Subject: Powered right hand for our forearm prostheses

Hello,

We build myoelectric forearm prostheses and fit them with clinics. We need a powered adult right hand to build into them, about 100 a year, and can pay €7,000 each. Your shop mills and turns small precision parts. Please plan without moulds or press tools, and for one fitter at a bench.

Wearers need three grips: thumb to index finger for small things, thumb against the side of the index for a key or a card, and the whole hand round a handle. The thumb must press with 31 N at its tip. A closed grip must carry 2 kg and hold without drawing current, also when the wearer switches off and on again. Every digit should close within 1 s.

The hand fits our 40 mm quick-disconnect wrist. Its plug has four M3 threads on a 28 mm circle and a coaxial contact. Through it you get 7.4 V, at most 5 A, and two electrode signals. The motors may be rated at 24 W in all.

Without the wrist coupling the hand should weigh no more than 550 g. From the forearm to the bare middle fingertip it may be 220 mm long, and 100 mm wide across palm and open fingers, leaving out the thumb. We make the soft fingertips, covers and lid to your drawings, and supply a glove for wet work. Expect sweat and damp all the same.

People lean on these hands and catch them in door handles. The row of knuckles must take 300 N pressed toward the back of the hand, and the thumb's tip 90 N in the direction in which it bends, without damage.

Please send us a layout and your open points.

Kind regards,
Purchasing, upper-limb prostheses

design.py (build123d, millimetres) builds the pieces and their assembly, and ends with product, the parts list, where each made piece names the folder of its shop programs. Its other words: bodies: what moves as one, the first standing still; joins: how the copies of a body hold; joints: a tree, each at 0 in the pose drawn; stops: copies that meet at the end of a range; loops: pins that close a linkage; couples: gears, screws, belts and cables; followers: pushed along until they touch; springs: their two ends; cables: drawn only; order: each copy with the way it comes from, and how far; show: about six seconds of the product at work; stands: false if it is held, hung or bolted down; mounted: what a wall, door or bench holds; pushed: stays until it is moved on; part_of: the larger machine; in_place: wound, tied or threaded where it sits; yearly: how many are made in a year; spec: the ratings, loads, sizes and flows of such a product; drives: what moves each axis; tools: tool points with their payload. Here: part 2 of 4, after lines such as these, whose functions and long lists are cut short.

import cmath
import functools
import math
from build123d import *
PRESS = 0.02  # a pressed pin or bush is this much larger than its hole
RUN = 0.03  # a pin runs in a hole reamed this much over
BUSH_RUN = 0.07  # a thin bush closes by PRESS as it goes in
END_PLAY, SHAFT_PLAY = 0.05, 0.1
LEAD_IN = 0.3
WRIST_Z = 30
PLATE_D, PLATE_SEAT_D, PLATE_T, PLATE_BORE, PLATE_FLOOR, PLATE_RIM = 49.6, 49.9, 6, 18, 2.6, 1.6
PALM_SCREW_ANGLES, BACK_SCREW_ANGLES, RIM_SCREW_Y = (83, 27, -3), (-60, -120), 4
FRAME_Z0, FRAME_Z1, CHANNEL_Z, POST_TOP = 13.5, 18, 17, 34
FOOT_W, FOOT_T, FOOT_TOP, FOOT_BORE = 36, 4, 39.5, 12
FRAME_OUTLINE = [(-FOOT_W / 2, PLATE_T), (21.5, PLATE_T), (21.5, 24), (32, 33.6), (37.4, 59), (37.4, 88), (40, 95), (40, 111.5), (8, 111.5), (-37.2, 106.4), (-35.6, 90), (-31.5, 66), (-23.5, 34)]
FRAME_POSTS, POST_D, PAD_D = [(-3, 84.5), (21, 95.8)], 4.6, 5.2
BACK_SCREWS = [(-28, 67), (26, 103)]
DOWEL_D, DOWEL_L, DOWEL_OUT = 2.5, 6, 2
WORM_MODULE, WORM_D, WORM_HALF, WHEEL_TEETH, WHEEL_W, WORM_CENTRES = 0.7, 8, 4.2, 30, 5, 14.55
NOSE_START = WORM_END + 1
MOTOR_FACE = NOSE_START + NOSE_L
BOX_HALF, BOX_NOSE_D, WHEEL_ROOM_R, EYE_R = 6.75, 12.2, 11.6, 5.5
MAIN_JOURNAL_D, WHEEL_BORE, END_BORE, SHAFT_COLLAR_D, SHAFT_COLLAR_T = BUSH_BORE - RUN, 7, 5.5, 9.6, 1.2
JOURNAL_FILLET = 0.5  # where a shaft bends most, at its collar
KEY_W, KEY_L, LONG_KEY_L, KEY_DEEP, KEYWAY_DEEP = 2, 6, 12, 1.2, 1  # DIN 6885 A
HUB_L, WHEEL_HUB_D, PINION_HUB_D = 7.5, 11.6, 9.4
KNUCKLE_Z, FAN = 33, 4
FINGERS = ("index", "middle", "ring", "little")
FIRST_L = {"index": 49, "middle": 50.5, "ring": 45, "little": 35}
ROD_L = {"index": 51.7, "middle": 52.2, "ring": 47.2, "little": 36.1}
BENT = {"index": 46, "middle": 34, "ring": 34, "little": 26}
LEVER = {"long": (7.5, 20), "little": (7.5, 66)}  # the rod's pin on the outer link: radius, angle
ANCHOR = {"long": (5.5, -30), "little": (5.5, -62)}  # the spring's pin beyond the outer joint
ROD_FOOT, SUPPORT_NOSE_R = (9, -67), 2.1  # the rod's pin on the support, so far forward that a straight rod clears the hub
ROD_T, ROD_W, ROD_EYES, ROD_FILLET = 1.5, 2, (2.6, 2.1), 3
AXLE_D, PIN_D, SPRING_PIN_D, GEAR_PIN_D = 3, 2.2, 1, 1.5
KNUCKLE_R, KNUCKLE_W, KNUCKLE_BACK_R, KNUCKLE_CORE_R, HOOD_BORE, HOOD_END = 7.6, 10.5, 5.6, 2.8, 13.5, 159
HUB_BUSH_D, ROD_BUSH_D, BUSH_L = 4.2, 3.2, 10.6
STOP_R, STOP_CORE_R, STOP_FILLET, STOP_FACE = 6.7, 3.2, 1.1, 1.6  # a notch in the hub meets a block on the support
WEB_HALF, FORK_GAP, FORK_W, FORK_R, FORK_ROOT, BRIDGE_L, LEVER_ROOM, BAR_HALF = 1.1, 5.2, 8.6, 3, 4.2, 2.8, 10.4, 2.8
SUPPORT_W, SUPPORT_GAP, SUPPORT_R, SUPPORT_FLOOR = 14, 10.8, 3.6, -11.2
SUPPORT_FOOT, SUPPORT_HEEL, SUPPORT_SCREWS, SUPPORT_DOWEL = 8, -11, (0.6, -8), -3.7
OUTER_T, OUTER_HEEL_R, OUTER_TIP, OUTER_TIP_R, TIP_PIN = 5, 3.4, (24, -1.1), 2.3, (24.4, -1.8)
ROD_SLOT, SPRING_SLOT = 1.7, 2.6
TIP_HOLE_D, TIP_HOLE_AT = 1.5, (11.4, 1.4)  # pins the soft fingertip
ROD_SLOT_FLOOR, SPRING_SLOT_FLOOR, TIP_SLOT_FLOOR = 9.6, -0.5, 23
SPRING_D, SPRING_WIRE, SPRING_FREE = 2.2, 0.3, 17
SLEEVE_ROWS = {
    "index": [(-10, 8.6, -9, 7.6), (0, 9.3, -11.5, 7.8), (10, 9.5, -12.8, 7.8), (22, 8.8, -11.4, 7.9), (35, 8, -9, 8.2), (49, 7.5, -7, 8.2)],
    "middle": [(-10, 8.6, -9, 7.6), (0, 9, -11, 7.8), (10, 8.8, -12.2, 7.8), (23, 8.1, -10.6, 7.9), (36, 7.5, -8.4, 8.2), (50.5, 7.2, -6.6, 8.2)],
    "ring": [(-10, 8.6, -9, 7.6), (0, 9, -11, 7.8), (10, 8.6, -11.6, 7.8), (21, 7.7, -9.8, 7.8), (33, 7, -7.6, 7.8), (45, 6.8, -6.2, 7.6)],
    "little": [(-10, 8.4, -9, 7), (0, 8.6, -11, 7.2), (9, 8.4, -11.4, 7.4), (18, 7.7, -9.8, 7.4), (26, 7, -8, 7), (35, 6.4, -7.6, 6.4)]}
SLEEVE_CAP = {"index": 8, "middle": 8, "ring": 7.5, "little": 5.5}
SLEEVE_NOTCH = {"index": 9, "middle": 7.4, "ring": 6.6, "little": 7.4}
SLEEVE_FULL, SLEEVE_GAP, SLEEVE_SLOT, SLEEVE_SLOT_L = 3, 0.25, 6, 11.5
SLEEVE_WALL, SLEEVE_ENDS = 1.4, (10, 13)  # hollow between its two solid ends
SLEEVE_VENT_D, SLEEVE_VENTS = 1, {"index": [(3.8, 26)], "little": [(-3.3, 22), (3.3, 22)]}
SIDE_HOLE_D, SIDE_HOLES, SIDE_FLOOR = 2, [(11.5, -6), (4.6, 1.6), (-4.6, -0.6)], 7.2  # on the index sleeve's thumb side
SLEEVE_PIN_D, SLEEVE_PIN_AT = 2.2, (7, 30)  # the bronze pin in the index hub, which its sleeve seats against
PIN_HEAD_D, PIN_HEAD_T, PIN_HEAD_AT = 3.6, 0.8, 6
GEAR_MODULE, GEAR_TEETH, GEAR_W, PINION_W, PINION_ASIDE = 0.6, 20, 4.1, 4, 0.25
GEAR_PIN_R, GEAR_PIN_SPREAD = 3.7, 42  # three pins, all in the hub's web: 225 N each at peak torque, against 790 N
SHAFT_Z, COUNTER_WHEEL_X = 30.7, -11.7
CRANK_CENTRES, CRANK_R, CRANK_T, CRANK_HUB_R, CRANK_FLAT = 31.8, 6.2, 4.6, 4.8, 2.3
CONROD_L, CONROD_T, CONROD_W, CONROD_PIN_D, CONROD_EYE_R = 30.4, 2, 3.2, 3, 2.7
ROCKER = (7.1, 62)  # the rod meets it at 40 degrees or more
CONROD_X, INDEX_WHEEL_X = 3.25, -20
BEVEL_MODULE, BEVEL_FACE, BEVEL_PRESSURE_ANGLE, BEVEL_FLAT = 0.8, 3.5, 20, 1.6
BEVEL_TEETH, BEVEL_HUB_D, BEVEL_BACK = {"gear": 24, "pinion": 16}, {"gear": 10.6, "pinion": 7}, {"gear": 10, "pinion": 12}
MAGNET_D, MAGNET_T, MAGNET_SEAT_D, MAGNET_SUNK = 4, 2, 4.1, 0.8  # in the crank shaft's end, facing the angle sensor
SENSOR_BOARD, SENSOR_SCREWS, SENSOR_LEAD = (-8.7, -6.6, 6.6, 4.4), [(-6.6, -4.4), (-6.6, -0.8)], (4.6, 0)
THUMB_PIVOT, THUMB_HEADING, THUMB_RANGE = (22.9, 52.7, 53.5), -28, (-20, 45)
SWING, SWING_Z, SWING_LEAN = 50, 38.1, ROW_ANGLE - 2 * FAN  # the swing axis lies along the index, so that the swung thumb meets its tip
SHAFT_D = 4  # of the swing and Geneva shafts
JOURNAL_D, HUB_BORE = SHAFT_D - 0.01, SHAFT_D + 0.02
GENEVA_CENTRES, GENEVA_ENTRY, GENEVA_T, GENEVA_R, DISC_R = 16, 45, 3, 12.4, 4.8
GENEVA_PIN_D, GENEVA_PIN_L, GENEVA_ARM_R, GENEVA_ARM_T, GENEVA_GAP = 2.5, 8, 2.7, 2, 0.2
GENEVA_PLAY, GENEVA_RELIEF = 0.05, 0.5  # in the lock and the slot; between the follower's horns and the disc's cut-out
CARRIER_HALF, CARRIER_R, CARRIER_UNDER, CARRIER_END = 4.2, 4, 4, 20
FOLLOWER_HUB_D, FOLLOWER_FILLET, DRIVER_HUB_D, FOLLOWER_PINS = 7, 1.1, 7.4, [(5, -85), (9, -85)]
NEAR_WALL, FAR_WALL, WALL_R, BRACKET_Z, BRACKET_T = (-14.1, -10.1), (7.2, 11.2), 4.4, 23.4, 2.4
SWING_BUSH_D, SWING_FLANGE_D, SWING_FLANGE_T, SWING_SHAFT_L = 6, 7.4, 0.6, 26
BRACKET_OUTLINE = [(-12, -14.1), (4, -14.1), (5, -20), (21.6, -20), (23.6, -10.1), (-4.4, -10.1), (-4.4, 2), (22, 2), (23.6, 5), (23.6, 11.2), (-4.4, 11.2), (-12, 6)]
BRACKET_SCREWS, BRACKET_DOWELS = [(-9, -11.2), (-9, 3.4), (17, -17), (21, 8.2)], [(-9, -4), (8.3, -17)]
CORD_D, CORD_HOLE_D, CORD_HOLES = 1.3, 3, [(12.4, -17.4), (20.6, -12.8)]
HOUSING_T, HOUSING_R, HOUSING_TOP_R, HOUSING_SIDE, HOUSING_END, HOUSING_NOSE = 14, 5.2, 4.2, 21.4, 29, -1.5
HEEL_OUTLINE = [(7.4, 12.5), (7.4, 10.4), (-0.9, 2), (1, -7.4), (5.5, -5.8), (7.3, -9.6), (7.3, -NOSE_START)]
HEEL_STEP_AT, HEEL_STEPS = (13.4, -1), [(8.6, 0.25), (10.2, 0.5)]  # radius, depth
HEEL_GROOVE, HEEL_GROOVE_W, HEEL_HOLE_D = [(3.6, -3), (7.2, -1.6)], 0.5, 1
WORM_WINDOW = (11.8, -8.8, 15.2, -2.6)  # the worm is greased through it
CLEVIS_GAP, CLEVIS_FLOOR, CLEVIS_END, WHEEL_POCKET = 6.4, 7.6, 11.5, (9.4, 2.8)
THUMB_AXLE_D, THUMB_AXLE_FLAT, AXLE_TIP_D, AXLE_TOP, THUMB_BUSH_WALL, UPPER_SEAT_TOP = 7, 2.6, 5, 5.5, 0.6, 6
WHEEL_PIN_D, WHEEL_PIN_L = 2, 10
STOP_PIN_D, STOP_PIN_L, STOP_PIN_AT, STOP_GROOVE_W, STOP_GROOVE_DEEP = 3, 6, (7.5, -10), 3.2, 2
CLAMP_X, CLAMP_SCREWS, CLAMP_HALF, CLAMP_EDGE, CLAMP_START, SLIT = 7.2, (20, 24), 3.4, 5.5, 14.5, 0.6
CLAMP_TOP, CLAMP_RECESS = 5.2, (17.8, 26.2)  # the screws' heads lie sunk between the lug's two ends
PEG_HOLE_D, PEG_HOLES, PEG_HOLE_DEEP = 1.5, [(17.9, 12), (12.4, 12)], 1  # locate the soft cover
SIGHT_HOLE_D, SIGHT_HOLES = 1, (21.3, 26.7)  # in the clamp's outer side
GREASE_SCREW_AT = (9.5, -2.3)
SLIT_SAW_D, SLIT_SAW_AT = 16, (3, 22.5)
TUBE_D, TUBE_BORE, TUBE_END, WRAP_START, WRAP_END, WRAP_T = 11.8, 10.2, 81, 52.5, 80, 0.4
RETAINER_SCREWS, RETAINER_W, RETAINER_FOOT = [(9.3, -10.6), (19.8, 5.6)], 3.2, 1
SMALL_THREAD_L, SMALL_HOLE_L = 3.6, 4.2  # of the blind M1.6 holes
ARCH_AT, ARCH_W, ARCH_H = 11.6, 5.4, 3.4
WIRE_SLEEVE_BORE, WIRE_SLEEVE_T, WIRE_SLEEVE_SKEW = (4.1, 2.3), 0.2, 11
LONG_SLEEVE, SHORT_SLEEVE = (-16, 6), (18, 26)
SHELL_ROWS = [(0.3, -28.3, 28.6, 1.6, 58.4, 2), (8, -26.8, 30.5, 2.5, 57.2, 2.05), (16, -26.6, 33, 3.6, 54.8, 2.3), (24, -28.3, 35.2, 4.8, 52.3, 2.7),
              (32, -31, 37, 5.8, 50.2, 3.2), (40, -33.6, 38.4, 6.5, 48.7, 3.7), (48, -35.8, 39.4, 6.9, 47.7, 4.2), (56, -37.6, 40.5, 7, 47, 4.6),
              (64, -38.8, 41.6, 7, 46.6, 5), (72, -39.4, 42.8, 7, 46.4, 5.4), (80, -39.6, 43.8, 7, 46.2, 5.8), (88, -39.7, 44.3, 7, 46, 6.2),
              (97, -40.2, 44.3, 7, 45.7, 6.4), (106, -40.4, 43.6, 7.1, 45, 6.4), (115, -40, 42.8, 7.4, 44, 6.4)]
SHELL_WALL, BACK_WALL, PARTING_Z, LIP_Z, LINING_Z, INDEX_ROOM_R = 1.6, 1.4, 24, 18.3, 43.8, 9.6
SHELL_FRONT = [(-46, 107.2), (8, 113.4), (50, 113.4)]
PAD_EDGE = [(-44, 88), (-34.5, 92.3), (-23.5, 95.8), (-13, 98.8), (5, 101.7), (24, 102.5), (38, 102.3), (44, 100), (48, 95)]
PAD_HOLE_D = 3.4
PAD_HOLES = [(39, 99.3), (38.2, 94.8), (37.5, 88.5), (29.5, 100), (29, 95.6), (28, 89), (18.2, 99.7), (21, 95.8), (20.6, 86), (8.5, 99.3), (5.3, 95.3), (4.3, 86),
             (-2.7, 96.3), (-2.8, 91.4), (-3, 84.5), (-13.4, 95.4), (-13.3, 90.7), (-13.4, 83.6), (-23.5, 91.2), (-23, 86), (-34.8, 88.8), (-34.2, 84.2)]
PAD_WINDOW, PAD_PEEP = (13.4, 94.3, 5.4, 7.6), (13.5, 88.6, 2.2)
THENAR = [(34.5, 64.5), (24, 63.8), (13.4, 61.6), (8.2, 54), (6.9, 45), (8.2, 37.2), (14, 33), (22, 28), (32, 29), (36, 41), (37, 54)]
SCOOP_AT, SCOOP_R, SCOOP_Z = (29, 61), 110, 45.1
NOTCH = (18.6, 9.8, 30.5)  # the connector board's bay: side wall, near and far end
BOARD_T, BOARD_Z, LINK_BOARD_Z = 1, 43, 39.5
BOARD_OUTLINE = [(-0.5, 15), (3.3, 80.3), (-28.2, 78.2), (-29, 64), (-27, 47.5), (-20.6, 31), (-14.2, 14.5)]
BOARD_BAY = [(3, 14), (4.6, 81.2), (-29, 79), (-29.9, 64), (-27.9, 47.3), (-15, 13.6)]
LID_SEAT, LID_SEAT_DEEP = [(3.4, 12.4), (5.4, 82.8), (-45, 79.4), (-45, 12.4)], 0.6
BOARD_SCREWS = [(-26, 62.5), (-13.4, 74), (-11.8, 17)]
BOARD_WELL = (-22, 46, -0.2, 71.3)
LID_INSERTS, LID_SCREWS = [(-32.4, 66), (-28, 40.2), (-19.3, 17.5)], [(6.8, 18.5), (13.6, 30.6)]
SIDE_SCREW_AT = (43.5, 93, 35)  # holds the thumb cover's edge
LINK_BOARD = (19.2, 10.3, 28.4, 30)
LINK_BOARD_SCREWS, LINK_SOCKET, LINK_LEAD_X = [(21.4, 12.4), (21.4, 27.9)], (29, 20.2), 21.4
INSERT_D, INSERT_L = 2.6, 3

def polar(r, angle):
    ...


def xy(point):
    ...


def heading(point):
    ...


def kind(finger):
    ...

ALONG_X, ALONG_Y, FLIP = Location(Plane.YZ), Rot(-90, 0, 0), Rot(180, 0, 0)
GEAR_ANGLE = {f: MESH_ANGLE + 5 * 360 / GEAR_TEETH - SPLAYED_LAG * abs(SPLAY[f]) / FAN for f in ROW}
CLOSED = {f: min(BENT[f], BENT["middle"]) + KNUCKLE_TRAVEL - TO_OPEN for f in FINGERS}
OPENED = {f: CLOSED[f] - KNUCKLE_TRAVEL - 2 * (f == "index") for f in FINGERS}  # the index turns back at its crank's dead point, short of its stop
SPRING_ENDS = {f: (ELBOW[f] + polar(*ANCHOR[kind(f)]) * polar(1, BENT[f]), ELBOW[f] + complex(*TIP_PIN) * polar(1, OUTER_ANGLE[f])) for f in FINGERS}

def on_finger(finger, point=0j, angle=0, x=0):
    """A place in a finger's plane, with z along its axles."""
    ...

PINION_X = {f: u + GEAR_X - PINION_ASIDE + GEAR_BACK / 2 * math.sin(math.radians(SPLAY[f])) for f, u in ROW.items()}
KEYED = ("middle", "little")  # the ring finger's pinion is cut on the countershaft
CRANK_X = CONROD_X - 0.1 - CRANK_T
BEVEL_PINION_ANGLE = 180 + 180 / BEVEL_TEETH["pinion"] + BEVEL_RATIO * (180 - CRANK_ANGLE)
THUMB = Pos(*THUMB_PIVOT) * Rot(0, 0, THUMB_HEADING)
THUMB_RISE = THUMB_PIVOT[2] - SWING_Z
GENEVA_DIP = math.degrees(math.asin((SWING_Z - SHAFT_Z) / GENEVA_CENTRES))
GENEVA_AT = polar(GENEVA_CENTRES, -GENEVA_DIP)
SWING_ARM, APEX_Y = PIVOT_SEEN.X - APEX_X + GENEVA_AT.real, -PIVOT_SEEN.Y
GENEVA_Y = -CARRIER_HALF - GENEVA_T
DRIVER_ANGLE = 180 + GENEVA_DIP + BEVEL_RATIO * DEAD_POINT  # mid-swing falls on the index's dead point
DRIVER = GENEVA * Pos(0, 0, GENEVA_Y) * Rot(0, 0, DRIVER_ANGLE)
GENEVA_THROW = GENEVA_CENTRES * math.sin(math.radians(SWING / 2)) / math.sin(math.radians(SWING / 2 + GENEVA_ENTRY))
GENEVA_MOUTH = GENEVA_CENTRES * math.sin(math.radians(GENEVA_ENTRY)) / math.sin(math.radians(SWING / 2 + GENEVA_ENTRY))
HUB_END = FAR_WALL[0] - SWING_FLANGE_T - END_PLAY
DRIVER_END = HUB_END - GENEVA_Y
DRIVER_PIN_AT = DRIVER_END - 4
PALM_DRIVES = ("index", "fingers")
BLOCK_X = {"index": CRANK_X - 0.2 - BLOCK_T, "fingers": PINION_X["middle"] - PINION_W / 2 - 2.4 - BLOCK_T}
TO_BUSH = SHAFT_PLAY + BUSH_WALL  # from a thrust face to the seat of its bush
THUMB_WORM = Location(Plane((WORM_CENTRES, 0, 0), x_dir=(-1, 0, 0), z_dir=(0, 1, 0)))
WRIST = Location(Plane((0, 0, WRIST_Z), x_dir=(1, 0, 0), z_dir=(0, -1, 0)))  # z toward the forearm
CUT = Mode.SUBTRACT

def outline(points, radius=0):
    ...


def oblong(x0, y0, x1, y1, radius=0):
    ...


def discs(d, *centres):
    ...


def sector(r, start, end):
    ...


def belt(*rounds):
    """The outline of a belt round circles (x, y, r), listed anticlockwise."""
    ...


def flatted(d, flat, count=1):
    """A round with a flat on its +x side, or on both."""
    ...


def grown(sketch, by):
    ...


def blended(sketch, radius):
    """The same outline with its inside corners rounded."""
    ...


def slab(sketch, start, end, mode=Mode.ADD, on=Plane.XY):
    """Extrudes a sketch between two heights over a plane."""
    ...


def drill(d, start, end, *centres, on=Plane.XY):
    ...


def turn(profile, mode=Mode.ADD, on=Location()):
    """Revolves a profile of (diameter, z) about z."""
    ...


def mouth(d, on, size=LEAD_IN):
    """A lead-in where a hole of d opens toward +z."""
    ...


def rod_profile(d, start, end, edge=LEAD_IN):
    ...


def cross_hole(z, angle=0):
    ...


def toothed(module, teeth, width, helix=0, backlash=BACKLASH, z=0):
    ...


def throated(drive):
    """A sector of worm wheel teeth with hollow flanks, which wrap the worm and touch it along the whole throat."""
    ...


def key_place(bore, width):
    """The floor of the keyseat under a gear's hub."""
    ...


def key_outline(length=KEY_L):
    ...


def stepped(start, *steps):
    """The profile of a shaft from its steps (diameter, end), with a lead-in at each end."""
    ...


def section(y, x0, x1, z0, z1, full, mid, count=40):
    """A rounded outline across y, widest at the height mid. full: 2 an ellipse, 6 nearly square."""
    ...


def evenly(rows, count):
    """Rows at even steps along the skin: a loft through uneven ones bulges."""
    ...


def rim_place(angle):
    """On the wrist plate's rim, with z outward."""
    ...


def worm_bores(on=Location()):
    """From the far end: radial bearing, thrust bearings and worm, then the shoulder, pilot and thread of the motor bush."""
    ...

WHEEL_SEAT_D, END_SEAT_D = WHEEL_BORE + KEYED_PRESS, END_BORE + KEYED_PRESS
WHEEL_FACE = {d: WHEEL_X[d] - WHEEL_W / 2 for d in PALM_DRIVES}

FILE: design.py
COLLAR_FACE = {d: BLOCK_X[d] - TO_BUSH for d in PALM_DRIVES}
PINION_FACE = {f: x - PINION_W / 2 for f, x in PINION_X.items()}
COUNTER_PROFILE = stepped(PINION_FACE["little"], (END_SEAT_D, PINION_FACE["little"] + HUB_L), (MAIN_JOURNAL_D, WHEEL_FACE["fingers"]), (WHEEL_SEAT_D, WHEEL_FACE["fingers"] + HUB_L),
                          (SHAFT_COLLAR_D, PINION_FACE["ring"] + PINION_W), (WHEEL_BORE, COLLAR_FACE["fingers"] - SHAFT_COLLAR_T), (SHAFT_COLLAR_D, COLLAR_FACE["fingers"]),
                          (MAIN_JOURNAL_D, PINION_FACE["middle"]), (END_SEAT_D, PINION_FACE["middle"] + HUB_L))
CRANK_SHAFT_END, CRANK_COLLAR = INDEX_WHEEL_X - BOX_HALF, COLLAR_FACE["index"] - SHAFT_COLLAR_T
CRANK_SHAFT_PROFILE = stepped(CRANK_SHAFT_END, (MAIN_JOURNAL_D, WHEEL_FACE["index"]), (WHEEL_SEAT_D, CRANK_COLLAR),
                              (SHAFT_COLLAR_D, COLLAR_FACE["index"]), (MAIN_JOURNAL_D, CRANK_X), (END_SEAT_D, CRANK_X + CRANK_T))
WHEEL_KEY, PINION_KEY = key_place(WHEEL_BORE, WHEEL_W), key_place(END_BORE, PINION_W)
KEYSEATS = [Pos(0, 0, COUNTER_WHEEL_X) * WHEEL_KEY, *(Pos(0, 0, PINION_X[f]) * PINION_KEY for f in KEYED)]
LONG_KEYSEAT = Pos(WHEEL_BORE / 2 - KEY_DEEP, 0, (WHEEL_FACE["index"] + CRANK_COLLAR) / 2) * ALONG_X


def journal_corner(shaft, drive):
    return shaft.edges().filter_by(GeomType.CIRCLE).filter_by_position(Axis.Z, COLLAR_FACE[drive] - 0.01, COLLAR_FACE[drive] + 0.01).sort_by(SortBy.RADIUS)[0]


def make_countershaft():  # with the ring finger's pinion
    with BuildPart() as shaft:
        turn(COUNTER_PROFILE, on=Rot(0, 0, 180))
        fillet(journal_corner(shaft, "fingers"), JOURNAL_FILLET)
        toothed(GEAR_MODULE, GEAR_TEETH, PINION_W, z=PINION_X["ring"])
        for seat in KEYSEATS:
            slab(key_outline(), 0, KEY_W, CUT, seat)
    return shaft.part


def make_crank_shaft():  # one key drives it from the worm wheel and turns the bevel gear
    with BuildPart() as shaft:
        turn(CRANK_SHAFT_PROFILE, on=Rot(0, 0, 90))
        fillet(journal_corner(shaft, "index"), JOURNAL_FILLET)
        slab(key_outline(LONG_KEY_L), 0, KEY_W, CUT, LONG_KEYSEAT)
        drill(MAGNET_SEAT_D, CRANK_SHAFT_END, CRANK_SHAFT_END + MAGNET_SUNK)
        for side in (-1, 1):
            slab(oblong(side * CRANK_FLAT, -END_BORE, side * END_BORE, END_BORE), CRANK_X, CRANK_X + CRANK_T, CUT)
    return shaft.part


def make_crank():
    with BuildPart() as crank:
        slab(belt((0, 0, CRANK_HUB_R), (CRANK_R, 0, CONROD_EYE_R)), 0, CRANK_T)
        slab(flatted(END_BORE, CRANK_FLAT, 2), 0, CRANK_T, CUT)
        drill(CONROD_PIN_D - PRESS, 0, CRANK_T, (CRANK_R, 0))
    return crank.part


def make_connecting_rod():
    eyes = [(0, 0), (CONROD_L, 0)]
    with BuildPart() as rod:
        slab(oblong(0, -CONROD_W / 2, CONROD_L, CONROD_W / 2), 0, CONROD_T)
        slab(discs(2 * CONROD_EYE_R, *eyes), 0, CONROD_T)
        drill(CONROD_PIN_D + RUN, 0, CONROD_T, *eyes)
    return rod.part


def headed_profile(d, length, head_d=PIN_HEAD_D, head_t=PIN_HEAD_T):
    return [(0, -length), (d - 2 * LEAD_IN, -length), (d, LEAD_IN - length), (d, 0), (head_d, 0), (head_d, head_t - 0.2), (head_d - 0.4, head_t), (0, head_t)]


def bush_profile(seat, bore, start=-BUSH_L / 2, end=BUSH_L / 2, press=PRESS):
    d = seat + press
    return [(bore + BUSH_RUN, start), (d - 0.3, start), (d, start + LEAD_IN), (d, end - LEAD_IN), (d - 0.3, end), (bore + BUSH_RUN, end)]


CRANK_PIN_PROFILE = headed_profile(CONROD_PIN_D, CRANK_T + CONROD_T + 0.1, 4.4)
SLEEVE_PIN_PROFILE = rod_profile(SLEEVE_PIN_D, -KNUCKLE_W / 2, KNUCKLE_W / 2, 0.2)
JOINT_PIN_PROFILE = headed_profile(PIN_D, 2 * PIN_HEAD_AT - 0.5)
ROD_FOOT_PIN_PROFILE = rod_profile(PIN_D, 0, SUPPORT_W, 0.2)
LEVER_PIN_PROFILE = rod_profile(PIN_D, 0, OUTER_T, 0.2)
HUB_BUSH_PROFILE = bush_profile(HUB_BUSH_D, AXLE_D)
ROD_BUSH_PROFILE = bush_profile(ROD_BUSH_D, PIN_D, end=STOP_FACE - SHAFT_PLAY)


def turned(profile):
    with BuildPart() as piece:
        turn(profile)
    return piece.part


def make_crank_pin():
    return turned(CRANK_PIN_PROFILE)


def make_sleeve_pin():
    return turned(SLEEVE_PIN_PROFILE)


def make_joint_pin():
    return turned(JOINT_PIN_PROFILE)


def make_rod_foot_pin():
    return turned(ROD_FOOT_PIN_PROFILE)


def make_lever_pin():
    return turned(LEVER_PIN_PROFILE)


def make_hub_bush():
    return turned(HUB_BUSH_PROFILE)


def make_rod_bush():
    return turned(ROD_BUSH_PROFILE)


# ---- Fingers. Flat pieces lie in the finger's plane: x along it, y toward the palm side, z along the axles.
def make_knuckle_support():  # a fork on a long foot; the block inside one cheek is the finger's stop
    base, half, foot = CHANNEL_Z - KNUCKLE_Z, SUPPORT_W / 2, SUPPORT_FOOT / 2
    shoulder = FRAME_Z1 - KNUCKLE_Z + 0.2
    with BuildPart() as support:
        slab(oblong(-SUPPORT_R, base, SUPPORT_R, 0), -half, half)
        slab(discs(2 * SUPPORT_R), -half, half)
        slab(discs(2 * SUPPORT_NOSE_R, xy(polar(*ROD_FOOT))), -half, half)
        slab(oblong(SUPPORT_FLOOR, -SUPPORT_GAP / 2, 10, STOP_FACE, 1.1), -SUPPORT_R, 2 * SUPPORT_R, CUT, Plane.YZ)
        slab(oblong(-SUPPORT_R, -SUPPORT_R, SUPPORT_R, SUPPORT_R + 1), 0, SUPPORT_GAP / 2, CUT)
        for side in (-1, 1):
            slab(outline([(base, side * foot), (shoulder, side * foot), (shoulder + half - foot, side * half), (base, side * half)]), -SUPPORT_R, SUPPORT_R, CUT, Plane.YZ)
        slab(oblong(SUPPORT_HEEL, base, 0, SUPPORT_FLOOR), -foot, foot)
        drill(AXLE_D - PRESS, -half, half)
        drill(PIN_D - PRESS, -half, half, xy(polar(*ROD_FOOT)))
        drill(3, base, SUPPORT_FLOOR + 1, *[(x, 0) for x in SUPPORT_SCREWS], on=ALONG_Y)
        drill(DOWEL_D + RUN, base, SUPPORT_FLOOR + 1, (SUPPORT_DOWEL, 0), on=ALONG_Y)
    return support.part


def stop_notch(finger):
    """The gap in a hub whose two ends lie flat on the support's block, one when the finger is open and one when it is closed."""
    centre = complex(SUPPORT_R - STOP_FILLET, -math.sqrt((STOP_CORE_R + STOP_FILLET) ** 2 - (SUPPORT_R - STOP_FILLET) ** 2))
    end = [centre * STOP_CORE_R / abs(centre), centre + STOP_FILLET, complex(SUPPORT_R, -STOP_R)]
    opened = [xy(p * polar(1, -OPENED[finger])) for p in end]
    closed = [xy(-p.conjugate() * polar(1, -CLOSED[finger])) for p in end]
    with BuildSketch() as notch:
        with BuildLine():
            for side, (core, heel, rim) in ((1, opened), (-1, closed)):
                RadiusArc(core, heel, side * STOP_FILLET)
                Line(heel, rim)
            RadiusArc(opened[0], closed[0], STOP_CORE_R)
            RadiusArc(opened[2], closed[2], abs(end[2]))
        make_face()
    return notch.sketch


def gear_pins(angle):
    return [xy(polar(GEAR_PIN_R, angle + side * GEAR_PIN_SPREAD)) for side in (-1, 0, 1)]


def hub_face(finger):
    return CONROD_X - 0.1 if finger == "index" else KNUCKLE_W / 2


def first_link(finger):
    """Hub with a hood over the gear and a stop disc, a bar beside the rod's plane, and a fork for the outer link."""
    length, half = FIRST_L[finger], KNUCKLE_W / 2
    anchor = xy(length + polar(*ANCHOR[kind(finger)]))
    hood_end = HOOD_END - CLOSED[finger]
    with BuildPart() as link:
        slab(sector(KNUCKLE_R, 0, hood_end), -half, half)
        if finger != "index":
            drill(HOOD_BORE, -half, -WEB_HALF)
        near = -half if finger == "index" else -WEB_HALF
        slab(sector(KNUCKLE_BACK_R, 0, 165), near, half)
        slab(discs(2 * KNUCKLE_CORE_R), near, half)
        slab(discs(2 * STOP_R), WEB_HALF, half)
        slab(outline([(0, -BAR_HALF - 1.2), (length, -BAR_HALF), (length, BAR_HALF - 0.4), (0, BAR_HALF)]), WEB_HALF, FORK_W / 2)
        slab(stop_notch(finger), WEB_HALF, half, CUT)
        slab(oblong(length - FORK_ROOT - BRIDGE_L, -4, length, -1.6, 0.8), -FORK_W / 2, FORK_W / 2)  # the bridge passes behind the rod
        slab(belt((length, 0, FORK_R), (length - 3, -2.8, 1.1), (*anchor, 1.4)), -FORK_W / 2, FORK_W / 2)
        slab(oblong(length - FORK_ROOT, -8, length + 9, 8), -FORK_GAP / 2, FORK_GAP / 2, CUT)
        slab(oblong(length - LEVER_ROOM, -1.5, length, 8, 1.6), -FORK_GAP / 2, FORK_GAP / 2, CUT)
        drill(HUB_BUSH_D, -half, half)
        mouth(HUB_BUSH_D, Pos(0, 0, hub_face(finger)))
        drill(PIN_D - PRESS, -half, half, (length, 0))
        drill(SPRING_PIN_D, -half, half, anchor)
        if finger == "index":
            slab(discs(2 * CONROD_EYE_R, xy(polar(*ROCKER))), -half, half)
            slab(oblong(-10, -10, 9, 10), hub_face(finger), half, CUT)
            drill(CONROD_PIN_D - PRESS, -half, half, xy(polar(*ROCKER)))
            drill(SLEEVE_PIN_D - PRESS, -half, half, xy(polar(*SLEEVE_PIN_AT)))
        else:
            drill(GEAR_PIN_D, -half, half, *gear_pins(GEAR_ANGLE[finger] - BENT[finger]))
    return link.part


def make_index_link():
    return first_link("index")


def make_middle_link():
    return first_link("middle")


def make_ring_link():
    return first_link("ring")


def make_little_link():
    return first_link("little")


def make_knuckle_gear():
    with BuildPart() as gear:
        toothed(GEAR_MODULE, GEAR_TEETH, GEAR_W)
        drill(HUB_BUSH_D, -GEAR_W, GEAR_W)
        drill(GEAR_PIN_D, -GEAR_W, GEAR_W, *gear_pins(0))
    return gear.part


def outer_link(lever):
    """A wedge, slit on the palm side for the rod and along its back for the spring."""
    pin, half = xy(polar(*lever)), OUTER_T / 2
    with BuildPart() as link:
        slab(belt((0, 0, OUTER_HEEL_R), (*OUTER_TIP, OUTER_TIP_R), (pin[0], max(pin[1], 3.6), 2.2)), -half, half)
        slab(oblong(-10, -10, ROD_SLOT_FLOOR, 15), -ROD_SLOT / 2, ROD_SLOT / 2, CUT)
        slab(oblong(-10, -10, 40, SPRING_SLOT_FLOOR), -SPRING_SLOT / 2, SPRING_SLOT / 2, CUT)
        slab(oblong(TIP_SLOT_FLOOR, -10, 40, 10), -SPRING_SLOT / 2, SPRING_SLOT / 2, CUT)
        drill(PIN_D + RUN, -half, half)
        drill(PIN_D - PRESS, -half, half, pin)
        drill(SPRING_PIN_D, -half, half, TIP_PIN)
        drill(TIP_HOLE_D, -half, half, TIP_HOLE_AT)
    return link.part


def make_outer_link():
    return outer_link(LEVER["long"])


def make_little_outer_link():
    return outer_link(LEVER["little"])


def coupling_rod(finger):
    """Straight, so that a grip only pulls it: 280 MPa at most when one finger takes a drive's whole torque."""
    length = ROD_L[finger]
    with BuildPart() as rod:
        with BuildSketch() as blank:
            add(oblong(0, -ROD_W / 2, length, ROD_W / 2))
            add(discs(2 * ROD_EYES[0]))
            add(discs(2 * ROD_EYES[1], (length, 0)))
            fillet([v for v in blank.vertices() if math.isclose(abs(v.Y), ROD_W / 2)], ROD_FILLET)
        extrude(amount=ROD_T)
        drill(ROD_BUSH_D, 0, ROD_T)
        drill(PIN_D + RUN, 0, ROD_T, (length, 0))
    return rod.part


def make_index_rod():
    return coupling_rod("index")


def make_middle_rod():
    return coupling_rod("middle")


def make_ring_rod():
    return coupling_rod("ring")


def make_little_rod():
    return coupling_rod("little")


def spring_length(finger):
    start, end = SPRING_ENDS[finger]
    return abs(end - start) - SPRING_PIN_D


def tip_spring(finger):
    inner = SPRING_D - 2 * SPRING_WIRE
    return turned([(inner, 0), (SPRING_D, 0), (SPRING_D, spring_length(finger)), (inner, spring_length(finger))])


def make_index_spring():
    return tip_spring("index")


def make_middle_spring():
    return tip_spring("middle")


def make_ring_spring():
    return tip_spring("ring")


def make_little_spring():
    return tip_spring("little")


def finger_sleeve(finger):
    """Slides over the first link from its tip: y along the finger, z toward the palm side."""
    rows, length, side = SLEEVE_ROWS[finger], FIRST_L[finger], Plane.YZ
    _, w, z0, z1 = rows[-1]
    cap = [(length + SLEEVE_CAP[finger] * out, w * f**0.7, z0 * f, z1 * f) for f, out in (xy(polar(1, angle)) for angle in range(6, 73, 6))]
    sections = [section(y, -half, half, low, high, SLEEVE_FULL, 0, 16) for y, half, low, high in evenly(rows + cap, 20)]
    thumb_side = SIDE_FLOOR if finger == "index" else math.inf
    inside = [section(y, SLEEVE_WALL - half, min(half, thumb_side) - SLEEVE_WALL, low + SLEEVE_WALL, high - SLEEVE_WALL, SLEEVE_FULL, 0, 16)
              for y, half, low, high in evenly(rows, 30) if SLEEVE_ENDS[0] < y < length - SLEEVE_ENDS[1]]
    hub, cheek, fork = KNUCKLE_W / 2 + SLEEVE_GAP, SUPPORT_W / 2 + SLEEVE_GAP, FORK_W / 2 + SLEEVE_GAP
    low = min(polar(*ANCHOR[kind(finger)]).imag - 1.4, -4) - SLEEVE_GAP
    with BuildPart() as sleeve:
        add(Solid.make_loft(sections))
        with BuildSketch(side) as heel:  # the root is cut back so that it clears the gears
            add(outline([(1.6, 14), (0.3, 0), (-1.6, -8), (-1.6, -16), (-16, -16), (-16, 14)]))
            add(outline([(-2, -8), (3, -9), (9, -15), (-2, -16)]))
            Circle(4.8, mode=CUT)
            if finger == "index":
                add(sector(INDEX_ROOM_R - 0.4, 150, 300), mode=CUT)
        extrude(heel.sketch, 12, both=True, mode=CUT)
        slab(outline([(-12, -16), (8, -16), (8, -5), (4, 3.9), (-12, 3.9)]), -cheek, cheek, CUT, side)  # room for the support
        slab(outline([(-12, 0), (0, -6), (8.3, -6), (8.3, 5), (SLEEVE_NOTCH[finger], 6.6), (SLEEVE_NOTCH[finger], 12), (-12, 12)]), -hub, hub, CUT, side)
        slab(oblong(0, low, length + 12, FORK_R + SLEEVE_GAP), -fork, fork, CUT, side)
        add(Solid.make_loft(inside), mode=CUT)
        slab(outline([(0, -16), (9, -16), (9, -10), (length - 10, low), (length - 10, 6.6), (length - 20, 5), (0, 0)]), -WEB_HALF, WEB_HALF, CUT, side)  # the rod's way
        slab(oblong(-SLEEVE_SLOT / 2, length - SLEEVE_SLOT_L, SLEEVE_SLOT / 2, length + 14, 1), 0, 12, CUT)
        drill(AXLE_D + 0.5, -12, 12, on=side)
        drill(PIN_D + 0.1, -12, 12, (length, 0), on=side)
        drill(PIN_HEAD_D + 0.4, PIN_HEAD_AT, 12, (length, 0), on=side)
        drill(ROD_BUSH_D + 0.4, -12, 12, xy(polar(ROD_FOOT[0], ROD_FOOT[1] - BENT[finger])), on=side)  # way of the rod's bush and pin
        if finger in SLEEVE_VENTS:
            drill(SLEEVE_VENT_D, 0, 12, *SLEEVE_VENTS[finger])
        if finger == "index":
            drill(SIDE_HOLE_D, SIDE_FLOOR, 12, *SIDE_HOLES, on=side)
            with BuildSketch(side.offset(SIDE_FLOOR)):  # seat of the pad that the thumb meets in a key grip
                with Locations((24, -1)):
                    Ellipse(5.2, 3.4)
            extrude(amount=4, mode=CUT)
    return sleeve.part


def make_index_sleeve():
    return finger_sleeve("index")


def make_middle_sleeve():
    return finger_sleeve("middle")


def make_ring_sleeve():
    return finger_sleeve("ring")


def make_little_sleeve():
    return finger_sleeve("little")


# ---- Thumb swing
ACROSS = Plane(origin=(0, 0, 0), x_dir=(1, 0, 0), z_dir=(0, -1, 0))  # x and z of a piece, extruded toward -y
BRACKET_BORES = [(0, 0), xy(GENEVA_AT)]
BRACKET_SEATS = [Pos(x, y, z) * ALONG_Y * side for x, z in BRACKET_BORES for y, side in ((NEAR_WALL[1], Pos()), (FAR_WALL[0], FLIP))]


def make_thumb_bracket():  # bridges the index motor; both its shafts run in both walls
    base, side = BRACKET_Z - SWING_Z, GENEVA_AT.real + WALL_R
    with BuildPart() as bracket:
        slab(blended(outline(BRACKET_OUTLINE), 1.6), base, base + BRACKET_T)
        for y0, y1 in (NEAR_WALL, FAR_WALL):
            slab(outline([(-WALL_R, base), (side, base), (side, GENEVA_AT.imag), (-WALL_R, 0)]), -y1, -y0, on=ACROSS)
            slab(belt(*((*p, WALL_R) for p in BRACKET_BORES)), -y1, -y0, on=ACROSS)
        drill(SWING_BUSH_D, -FAR_WALL[1], -NEAR_WALL[0], *BRACKET_BORES, on=ACROSS)
        drill(2.7, base, 0, *BRACKET_SCREWS)
        drill(DOWEL_D + RUN, base, 0, *BRACKET_DOWELS)
        drill(CORD_HOLE_D, base, 0, *CORD_HOLES)
    return bracket.part

SWING_BUSH_PROFILE = [*bush_profile(SWING_BUSH_D, SHAFT_D, FAR_WALL[0] - FAR_WALL[1])[:3], (SWING_BUSH_D + PRESS, 0), (SWING_FLANGE_D, 0),
                      (SWING_FLANGE_D, SWING_FLANGE_T), (SHAFT_D + BUSH_RUN, SWING_FLANGE_T)]


def make_swing_bush():
    return turned(SWING_BUSH_PROFILE)


FOLLOWER_PLACE = Pos(0, GENEVA_Y, 0) * ALONG_Y * Rot(0, 0, GENEVA_DIP + SWING / 2)
FOLLOWER_HOLES = [xy(polar(*p)) for p in FOLLOWER_PINS]
CARRIER_TOP, THUMB_WHEEL_HALF = THUMB_RISE - HOUSING_T / 2 - 0.4, CLEVIS_GAP / 2 - END_PLAY
CARRIER_AXLE = Pos(SWING_ARM, 0, THUMB_RISE)


def make_thumb_carrier():
    with BuildPart() as carrier:
        slab(discs(2 * CARRIER_R), -CARRIER_HALF, CARRIER_HALF, on=ACROSS)
        slab(discs(FOLLOWER_HUB_D), -HUB_END, 0, on=ACROSS)
        slab(outline([xy(polar(CARRIER_R, -55)), (SWING_ARM + 2, CARRIER_UNDER), (CARRIER_END, CARRIER_UNDER), (CARRIER_END, CARRIER_TOP),
                      (SWING_ARM - CARRIER_HALF, CARRIER_TOP), xy(polar(CARRIER_R, 120))]), -CARRIER_HALF, CARRIER_HALF, on=ACROSS)
        turn([(0, CARRIER_TOP - THUMB_RISE), (THUMB_AXLE_D, CARRIER_TOP - THUMB_RISE), (THUMB_AXLE_D, THUMB_WHEEL_HALF - 0.2), (AXLE_TIP_D, THUMB_WHEEL_HALF - 0.2),
              *rod_profile(AXLE_TIP_D, 0, AXLE_TOP)[3:]], on=CARRIER_AXLE)
        for side in (-1, 1):
            slab(oblong(side * THUMB_AXLE_FLAT, -THUMB_AXLE_D, side * THUMB_AXLE_D, THUMB_AXLE_D), -THUMB_WHEEL_HALF, AXLE_TOP, CUT, CARRIER_AXLE)
        drill(SHAFT_D - PRESS, -HUB_END, CARRIER_HALF, on=ACROSS)
        drill(WHEEL_PIN_D, -CARRIER_HALF, CARRIER_HALF, on=CARRIER_AXLE * ALONG_Y)
        drill(GEAR_PIN_D, GENEVA_T, GENEVA_T + 2 * CARRIER_HALF, *FOLLOWER_HOLES, on=FOLLOWER_PLACE)
        drill(STOP_PIN_D - PRESS, -THUMB_RISE, 0, xy(polar(*STOP_PIN_AT)), on=CARRIER_AXLE)
    return carrier.part


GENEVA_START = -GENEVA_GAP - GENEVA_ARM_T
GENEVA_ARMS = [(GENEVA_START, -GENEVA_GAP), (GENEVA_T + GENEVA_GAP, GENEVA_START + GENEVA_PIN_L)]


def make_geneva_follower():  # one slot between two locking arcs
    half = GENEVA_PIN_D / 2 + GENEVA_PLAY
    flare = polar(3, GENEVA_ENTRY - SWING / 2)
    lip = GENEVA_MOUTH - 0.2  # the pin leaves along the flare
    with BuildPart() as follower:
        with BuildSketch():
            add(sector(GENEVA_R, -47, 47))
            add(belt((0, 0, FOLLOWER_HUB_D / 2), (*FOLLOWER_HOLES[1], 2)))
            offset(amount=FOLLOWER_FILLET)
            offset(amount=-FOLLOWER_FILLET)
            with PolarLocations(GENEVA_CENTRES, 2, -SWING / 2, 2 * SWING):
                Circle(DISC_R + GENEVA_PLAY, mode=CUT)
            add(belt((GENEVA_CENTRES - GENEVA_THROW - 0.2, 0, half), (GENEVA_CENTRES, 0, half)), mode=CUT)
            add(outline([(lip, -half), (lip + flare.real, -half - flare.imag), (lip + flare.real, half + flare.imag), (lip, half)]), mode=CUT)
        extrude(amount=GENEVA_T)
        slab(discs(FOLLOWER_HUB_D), GENEVA_START, 0)
        drill(HUB_BORE, GENEVA_START, GENEVA_T)
        drill(GEAR_PIN_D, 0, GENEVA_T, *FOLLOWER_HOLES)
    return follower.part


def blocking_disc():
    with BuildSketch() as disc:
        Circle(DISC_R)
        add(discs(2 * (GENEVA_R + GENEVA_RELIEF), (GENEVA_CENTRES, 0)), mode=CUT)
    return disc.sketch


def make_geneva_driver():  # the blocking disc lies between two arms, which hold the pin at both ends
    with BuildPart() as driver:
        slab(blocking_disc(), -GENEVA_GAP, GENEVA_T + GENEVA_GAP)
        for arm in GENEVA_ARMS:
            slab(belt((0, 0, DISC_R), (GENEVA_THROW, 0, GENEVA_ARM_R)), *arm)
        slab(discs(DRIVER_HUB_D), GENEVA_ARMS[1][1], DRIVER_END)
        drill(HUB_BORE, GENEVA_START, DRIVER_END)
        drill(GENEVA_PIN_D - PRESS, GENEVA_START, DRIVER_END, (GENEVA_THROW, 0))
        cross_hole(DRIVER_PIN_AT, 90)
    return driver.part


BEVEL_SEAT = (APEX_Y - BEVEL_BACK["pinion"], APEX_Y - BEVEL_BACK["pinion"] + 5)
GENEVA_SHAFT_PROFILE = rod_profile(JOURNAL_D, NEAR_WALL[0], BEVEL_SEAT[1])
GENEVA_TIMING = DRIVER_ANGLE + 90 - BEVEL_PINION_ANGLE


def make_geneva_shaft():  # the bevel pinion is pressed on its two flats
    with BuildPart() as shaft:
        turn(GENEVA_SHAFT_PROFILE, on=Rot(0, 0, 90))
        for side in (-1, 1):
            slab(oblong(side * BEVEL_FLAT, -SHAFT_D, side * SHAFT_D, SHAFT_D), *BEVEL_SEAT, CUT)
        cross_hole(GENEVA_Y + DRIVER_PIN_AT, GENEVA_TIMING)
    return shaft.part


# ---- Thumb: z along its bending axis, y along the tube
LOWER_SEAT_D, UPPER_SEAT_D = THUMB_AXLE_D + 2 * THUMB_BUSH_WALL, AXLE_TIP_D + 2 * THUMB_BUSH_WALL
LOWER_BUSH_PROFILE = bush_profile(LOWER_SEAT_D, THUMB_AXLE_D, -HOUSING_T / 2, -CLEVIS_GAP / 2, 1.5 * PRESS)
UPPER_BUSH_PROFILE = bush_profile(UPPER_SEAT_D, AXLE_TIP_D, CLEVIS_GAP / 2, UPPER_SEAT_TOP - LEAD_IN)
STOP_PIN_SEEN = STOP_PIN_AT[1] + SWING_LEAN - THUMB_HEADING  # from the housing


def make_lower_thumb_bush():
    return turned(LOWER_BUSH_PROFILE)


def make_upper_thumb_bush():
    return turned(UPPER_BUSH_PROFILE)


def make_thumb_wheel():
    """A sector that stands still while the worm walks round it; it is pressed on the axle's flats, and a cross pin keeps it and the whole thumb on."""
    with BuildPart() as wheel:
        throated("thumb")
        slab(discs(2 * HOUSING_R), -THUMB_WHEEL_HALF, THUMB_WHEEL_HALF)
        slab(flatted(THUMB_AXLE_D - PRESS, THUMB_AXLE_FLAT - PRESS / 2, 2), -THUMB_WHEEL_HALF, THUMB_WHEEL_HALF, CUT)
        mouth(THUMB_AXLE_D, Pos(0, 0, -THUMB_WHEEL_HALF) * FLIP)
        drill(WHEEL_PIN_D, -HOUSING_R, HOUSING_R, on=ALONG_Y)
    return wheel.part


def make_thumb_housing():
    """A clevis round the wheel, the worm's bores, and a slit clamp for the tube."""
    half, wall, slot = HOUSING_T / 2, CLAMP_X + 1.6, CLEVIS_GAP / 2
    slack = math.degrees((STOP_GROOVE_W - STOP_PIN_D) / 2 / STOP_PIN_AT[0])
    with BuildPart() as housing:
        slab(discs(2 * HOUSING_R), -half, -slot)
        slab(discs(2 * HOUSING_TOP_R), -slot, half)
        slab(outline([*HEEL_OUTLINE, (HOUSING_SIDE, -NOSE_START), (HOUSING_SIDE, HOUSING_END), (CLAMP_EDGE, HOUSING_END), (CLAMP_EDGE, CLAMP_START)]), -half, half)
        for side, lug in ((-1, CLAMP_HALF), (1, CLAMP_TOP)):  # the clamp's lug and bevels
            slab(oblong(0, CLAMP_START - 2, wall, HOUSING_END + 1), *sorted((side * lug, side * half)), CUT)
            for x, lean in ((wall, half - CLAMP_TOP), (HOUSING_SIDE, -2.8)):
                slab(outline([(x, side * half), (x + lean, side * half), (x, side * (half - abs(lean)))]), -HOUSING_END, 2 - CLAMP_START, CUT, ACROSS)
        slab(oblong(0, CLAMP_RECESS[0], wall, CLAMP_RECESS[1], 1.6), CLAMP_HALF, half, CUT)
        with BuildSketch(ACROSS.offset(-HOUSING_NOSE)):  # a rounded nose holds the worm's far bearings
            add(outline([(WORM_CENTRES - 3, -half), (WORM_CENTRES - 3, half), (HOUSING_SIDE, half), (HOUSING_SIDE, -half)]))
            add(belt((0, 0, BOX_NOSE_D / 2), (WORM_CENTRES, 0, BOX_NOSE_D / 2)), mode=CUT)
        extrude(amount=NOSE_START, mode=CUT)
        for radius, depth in HEEL_STEPS:  # arc-shaped steps on the heel
            with BuildSketch(Plane.XY.offset(half)):
                add(outline([(-8, -1.5), (5, -1.5), (7.4, 10), (-8, 10)]))
                add(discs(2 * radius, HEEL_STEP_AT), mode=CUT)
            extrude(amount=-depth, mode=CUT)
        start, end = (complex(*p) for p in HEEL_GROOVE)
        slab(outline([(-HEEL_GROOVE_W / 2, 0), (HEEL_GROOVE_W / 2, 0), (0, -HEEL_GROOVE_W / 2)]), 0, abs(end - start), CUT, Pos(*xy(start), half) * Rot(0, 0, heading(end - start)) * ALONG_X)
        drill(HEEL_HOLE_D, half - PEG_HOLE_DEEP, half, xy(start))
        slab(oblong(*WORM_WINDOW, 1.6), 0, half, CUT)
        with BuildSketch(Plane.XY.offset(-half)):  # the stop pin meets the ends of this groove
            SlotArc(Edge.make_circle(STOP_PIN_AT[0], start_angle=STOP_PIN_SEEN - THUMB_RANGE[1] + slack, end_angle=STOP_PIN_SEEN - THUMB_RANGE[0] - slack), STOP_GROOVE_W)
        extrude(amount=STOP_GROOVE_DEEP, mode=CUT)
        slab(oblong(-2 * NOSE_START, -slot, CLEVIS_END, slot, 1.6), -HOUSING_R, CLEVIS_FLOOR, CUT, ALONG_X)
        slab(oblong(*(-v for v in WHEEL_POCKET), *WHEEL_POCKET, 1.6), 0, WHEEL_ROOM_R, CUT, ALONG_X)
        drill(LOWER_SEAT_D, -half, 0)
        drill(UPPER_SEAT_D, 0, UPPER_SEAT_TOP)
        worm_bores(THUMB_WORM)
        drill(TUBE_D, MOTOR_FACE, HOUSING_END, on=THUMB_WORM)
        mouth(TUBE_D, THUMB_WORM * Pos(0, 0, HOUSING_END))
        slab(belt((*SLIT_SAW_AT, SLIT_SAW_D / 2), (SLIT_SAW_AT[0], 40, SLIT_SAW_D / 2)), -SLIT / 2, SLIT / 2, CUT)
        drill(1.8, 0, half, *[(CLAMP_X, y) for y in CLAMP_SCREWS])
        drill(1.6, -half, 0, *[(CLAMP_X, y) for y in CLAMP_SCREWS])
        drill(PEG_HOLE_D, half - PEG_HOLE_DEEP, half, *PEG_HOLES)
        drill(SIGHT_HOLE_D, WORM_CENTRES, HOUSING_SIDE, *[(y, 0) for y in SIGHT_HOLES], on=ALONG_X)
        drill(2, 0, half, GREASE_SCREW_AT)
        drill(1.6, half - SMALL_THREAD_L, half, *RETAINER_SCREWS)
        drill(1.25, half - SMALL_HOLE_L, half, *RETAINER_SCREWS)
    return housing.part


THUMB_TUBE_PROFILE = [(TUBE_BORE, MOTOR_FACE), *rod_profile(TUBE_D - RUN, MOTOR_FACE, TUBE_END)[1:-1], (TUBE_BORE, TUBE_END)]


def make_thumb_tube():  # slides over the motor once that is screwed home
    return turned(THUMB_TUBE_PROFILE)


def make_thumb_wrap():
    """Tape round the tube and the wires on its -y side, with its lap."""
    inside = belt((0, 0, TUBE_D / 2), (0, -1.3, TUBE_D / 2 - 0.1))
    with BuildPart() as wrap:
        slab(grown(inside, WRAP_T), WRAP_START, WRAP_END)
        slab(sector(TUBE_D / 2 + WRAP_T + 0.2, 292, 355), WRAP_START, WRAP_END, on=Pos(0, -1.3, 0))
        slab(inside, WRAP_START, WRAP_END, CUT)
        slab(oblong(-3.4, -10, 3.4, -3), WRAP_START, WRAP_START + 6, CUT)
    return wrap.part


RETAINER_SPAN = complex(*RETAINER_SCREWS[1]) - complex(*RETAINER_SCREWS[0])
RETAINER = THUMB * Pos(*RETAINER_SCREWS[0], HOUSING_T / 2) * Rot(0, 0, heading(RETAINER_SPAN)) * Pos(ARCH_AT, 0, 0)
RETAINER_HOLES = [(-ARCH_AT, 0), (abs(RETAINER_SPAN) - ARCH_AT, 0)]


def make_wire_retainer():
    half = ARCH_W / 2
    with BuildPart() as retainer:
        with BuildSketch(ACROSS):
            add(oblong(RETAINER_HOLES[0][0] - 1.8, 0, RETAINER_HOLES[1][0] + 1.8, RETAINER_FOOT))
            add(outline([(-half - 2.4, 0.2), (half + 2.4, 0.2), (half + 0.9, ARCH_H + 0.8), (-half - 0.9, ARCH_H + 0.8)]))
            add(oblong(-half, -ARCH_H, half, ARCH_H, 1.6), mode=CUT)
        extrude(amount=RETAINER_W / 2, both=True)
        drill(1.8, 0, RETAINER_FOOT, *RETAINER_HOLES)
    return retainer.part


def wire_sleeve(start, end):
    """Clear tube round the eight wires, along y."""
    width, height = WIRE_SLEEVE_BORE
    inside = belt(*((side * (width - height) / 2, 0, height / 2) for side in (-1, 1)))
    with BuildPart() as sleeve:
        slab(grown(inside, WIRE_SLEEVE_T), start, end, on=ALONG_Y)
        slab(inside, start, end, CUT, ALONG_Y)
    return sleeve.part


def make_long_wire_sleeve():
    return wire_sleeve(*LONG_SLEEVE)


def make_short_wire_sleeve():
    return wire_sleeve(*SHORT_SLEEVE)


# ---- Shells
@functools.cache
def palm_body(wall=0):
    return Solid.make_loft([section(y, x0 + wall, x1 - wall, z0 + wall, z1 - wall, full, WRIST_Z) for y, x0, x1, z0, z1, full in SHELL_ROWS])


def palm_height(x, y):
    """The height of the palm's skin over a point."""
    a, b = next((a, b) for a, b in zip(SHELL_ROWS, SHELL_ROWS[1:]) if b[0] >= y)
    _, x0, x1, _, z1, full = (p + (q - p) * (y - a[0]) / (b[0] - a[0]) for p, q in zip(a, b))
    return WRIST_Z + (z1 - WRIST_Z) * (1 - abs((2 * x - x0 - x1) / (x1 - x0)) ** full) ** (1 / full)


INSERTS = ([(*p, BOARD_Z) for p in BOARD_SCREWS] + [(*p, LINK_BOARD_Z) for p in LINK_BOARD_SCREWS]
           + [(*p, round(palm_height(*p) - (0.8 if p in LID_SCREWS else 1.4), 1)) for p in LID_SCREWS + LID_INSERTS])
SIDE_INSERT = Pos(*SIDE_SCREW_AT) * ALONG_X
RIM_SEAT, POST_SEAT, BACK_SEAT = 1.2, POST_TOP + 1.5, FRAME_Z0 - 1.6
CLIP_AT, CLIP_R, CLIP_LIP = (BOARD_OUTLINE[1][0] - 0.8, BOARD_OUTLINE[1][1] - 1.2), 3.6, 1


def before_front(back=0):
    return outline([(-46, -1), (50, -1), *[(x, y - back) for x, y in SHELL_FRONT[::-1]]])


def hollow_shell(room, z0, z1, screw_angles):
    """One half of the skin, hollowed, open to the fingers and seated on the wrist plate."""
    add(palm_body())
    slab(before_front(), z0, z1, Mode.INTERSECT)
    add(room, mode=CUT)
    drill(PLATE_SEAT_D, -PLATE_T - 1, 1, on=WRIST)
    with BuildSketch(mode=Mode.PRIVATE) as opening:
        with BuildLine():
            Spline(*PAD_EDGE)
            Polyline(PAD_EDGE[-1], (PAD_EDGE[-1][0], 120), (PAD_EDGE[0][0], 120), PAD_EDGE[0])
        make_face()
    slab(opening.sketch, LIP_Z, 60, CUT)
    for angle in screw_angles:
        drill(2.3, -1, 8, on=WRIST * rim_place(angle))
        drill(4.3, RIM_SEAT, 8, on=WRIST * rim_place(angle))
    drill(2 * INDEX_ROOM_R, -10, 10, on=on_finger("index"))


def make_palm_shell():
    bay = outline(BOARD_BAY, 1.5)
    side, near, far = NOTCH
    with BuildPart() as room:
        add(palm_body(SHELL_WALL))
        slab(oblong(-50, -1, 50, PLATE_T + 0.3), 0, 60, CUT)
        slab(grown(bay, 1.5), BOARD_Z - 1.4, 60, CUT)  # tray of the main board
        slab(oblong(side - 1.4, 0, 45, far + 0.4), LINK_BOARD_Z - 1.4, 60, CUT)
        slab(oblong(0, 25, 36, 82), LINING_Z, 60, CUT)  # thicker under the thumb's hollow
        add([Solid.make_cylinder(INSERT_D, 20, Plane((x, y, z - INSERT_L - 1))) for x, y, z in INSERTS], mode=CUT)
        drill(2 * INSERT_D, -INSERT_L, 2, on=SIDE_INSERT)
        drill(POST_D + 0.8, POST_TOP, 60, *FRAME_POSTS)
        drill(2 * CLIP_R + 2.6, BOARD_Z - CLIP_LIP - 1.2, 60, CLIP_AT)
    with BuildPart() as lid_seat:
        slab(outline(LID_SEAT, 2), POST_TOP + 2, 62)
        add(palm_body(LID_SEAT_DEEP), mode=CUT)
    with BuildSketch() as thenar:
        with BuildLine():
            Spline(*THENAR, periodic=True)
        make_face()
    with BuildPart() as shell:
        hollow_shell(room.part, PARTING_Z, 62, PALM_SCREW_ANGLES)
        add(lid_seat.part, mode=CUT)
        with Locations(Pos(*SCOOP_AT, SCOOP_Z + SCOOP_R) * Rot(90, 0, 0)):
            Sphere(SCOOP_R, mode=CUT)
        slab(thenar.sketch, LINK_BOARD_Z, 62, CUT)
        drill(2 * (ROCKER[0] + CONROD_EYE_R + 0.4), -KNUCKLE_W / 2 - 0.4, KNUCKLE_W / 2 + 0.4, on=on_finger("index"))  # way of the rocker
        drill(2 * (GENEVA_THROW + GENEVA_ARM_R + 0.5), GENEVA_START - 0.5, GENEVA_ARMS[1][1] + 0.5, on=DRIVER)  # way of the Geneva arms
        slab(oblong(-PLATE_SEAT_D / 2, PARTING_Z - WRIST_Z, PLATE_SEAT_D / 2, 0), -PLATE_T - 1, 1, CUT, WRIST)
        slab(oblong(0, PLATE_T, FOOT_W / 2 + SLEEVE_GAP, PLATE_T + FOOT_T + SLEEVE_GAP), PARTING_Z, FOOT_TOP + SLEEVE_GAP, CUT)  # room for the frame's foot
        slab(oblong(-INDEX_ROOM_R, -INDEX_ROOM_R, 0, 0), -10, 10, CUT, on_finger("index"))
        slab(oblong(side, near, 45, far, 0.8), LINK_BOARD_Z, 62, CUT)
        slab(oblong(side + 1.4, 15, side + 6.6, 25.3), LINK_BOARD_Z - 3, LINK_BOARD_Z, CUT)  # way of the flat lead
        slab(bay, BOARD_Z, 62, CUT)
        slab(oblong(*BOARD_WELL, 1), BOARD_Z - 3, BOARD_Z, CUT)
        drill(2 * CLIP_R + 0.5, BOARD_Z - CLIP_LIP, 62, CLIP_AT)
        with BuildSketch(Plane.XY.offset(POST_SEAT)):
            with Locations(*PAD_HOLES):
                Circle(PAD_HOLE_D / 2)
            with Locations(PAD_WINDOW[:2]):
                RectangleRounded(*PAD_WINDOW[2:], 1.8)
            with Locations(PAD_PEEP[:2]):
                Circle(PAD_PEEP[2] / 2)
        extrude(amount=20, mode=CUT)
        drill(1.8, POST_TOP, POST_SEAT, *FRAME_POSTS)
        extrude([on_finger(f, 0j, CLOSED[f]) * oblong(0, 0, 30, 8.2).face() for f in FINGERS], 9.8, both=True, mode=CUT)  # room for the closed fingers
        drill(INSERT_D, POST_TOP, 62, *[(x, y) for x, y, _ in INSERTS])
        drill(INSERT_D, -INSERT_L, 0, on=SIDE_INSERT)
        drill(3.6, 0, 5, on=SIDE_INSERT)
        add([Solid.make_cylinder(1.8, 10, Plane((x, y, z))) for x, y, z in INSERTS if (x, y) in LID_SCREWS], mode=CUT)
    return shell.part


def make_back_shell():
    with BuildPart() as room:
        add(palm_body(BACK_WALL))
        slab(before_front(BACK_WALL), 0, 60, Mode.INTERSECT)
        slab(oblong(-50, -1, 50, PLATE_T + 0.3), 0, 60, CUT)
        drill(7.5, 0, FRAME_Z0, *BACK_SCREWS)
    with BuildPart() as shell:
        hollow_shell(room.part, 0, PARTING_Z, BACK_SCREW_ANGLES)
        slab(grown(outline(FRAME_OUTLINE), 0.25), FRAME_Z0, PARTING_Z, CUT)
        drill(2.3, 0, FRAME_Z0, *BACK_SCREWS)
        drill(4.3, 0, BACK_SEAT, *BACK_SCREWS)
    return shell.part


def make_board_clip():
    """A white guard, slid over the main board's far corner and shut in its pocket; it lifts out with the board."""
    with BuildPart() as clip:
        turn([(0, -CLIP_LIP), (2 * CLIP_R, -CLIP_LIP), (2 * CLIP_R, 2.6), (2 * CLIP_R - 1.6, 3.4), (0, 3.4)])
        slab(grown(outline([(x - CLIP_AT[0], y - CLIP_AT[1]) for x, y in BOARD_OUTLINE]), 0.2), 0, BOARD_T + 0.25, CUT)
        slab(oblong(-8, -8, -0.6, -0.4, 1), 0, 4, CUT)
    return clip.part


# ---- Boards
def make_main_board():
    with BuildPart() as board:
        slab(outline(BOARD_OUTLINE), 0, BOARD_T)
        drill(1.8, 0, BOARD_T, *BOARD_SCREWS)
    return board.part


def make_connector_board():
    with BuildPart() as board:
        slab(oblong(*LINK_BOARD), 0, BOARD_T)
        drill(1.8, 0, BOARD_T, *LINK_BOARD_SCREWS)
    return board.part


def make_sensor_board():  # its chip lies on the crank shaft's axis
    with BuildPart() as board:
        slab(oblong(*SENSOR_BOARD), 0, BOARD_T)
        drill(1.8, 0, BOARD_T, *SENSOR_SCREWS)
    return board.part
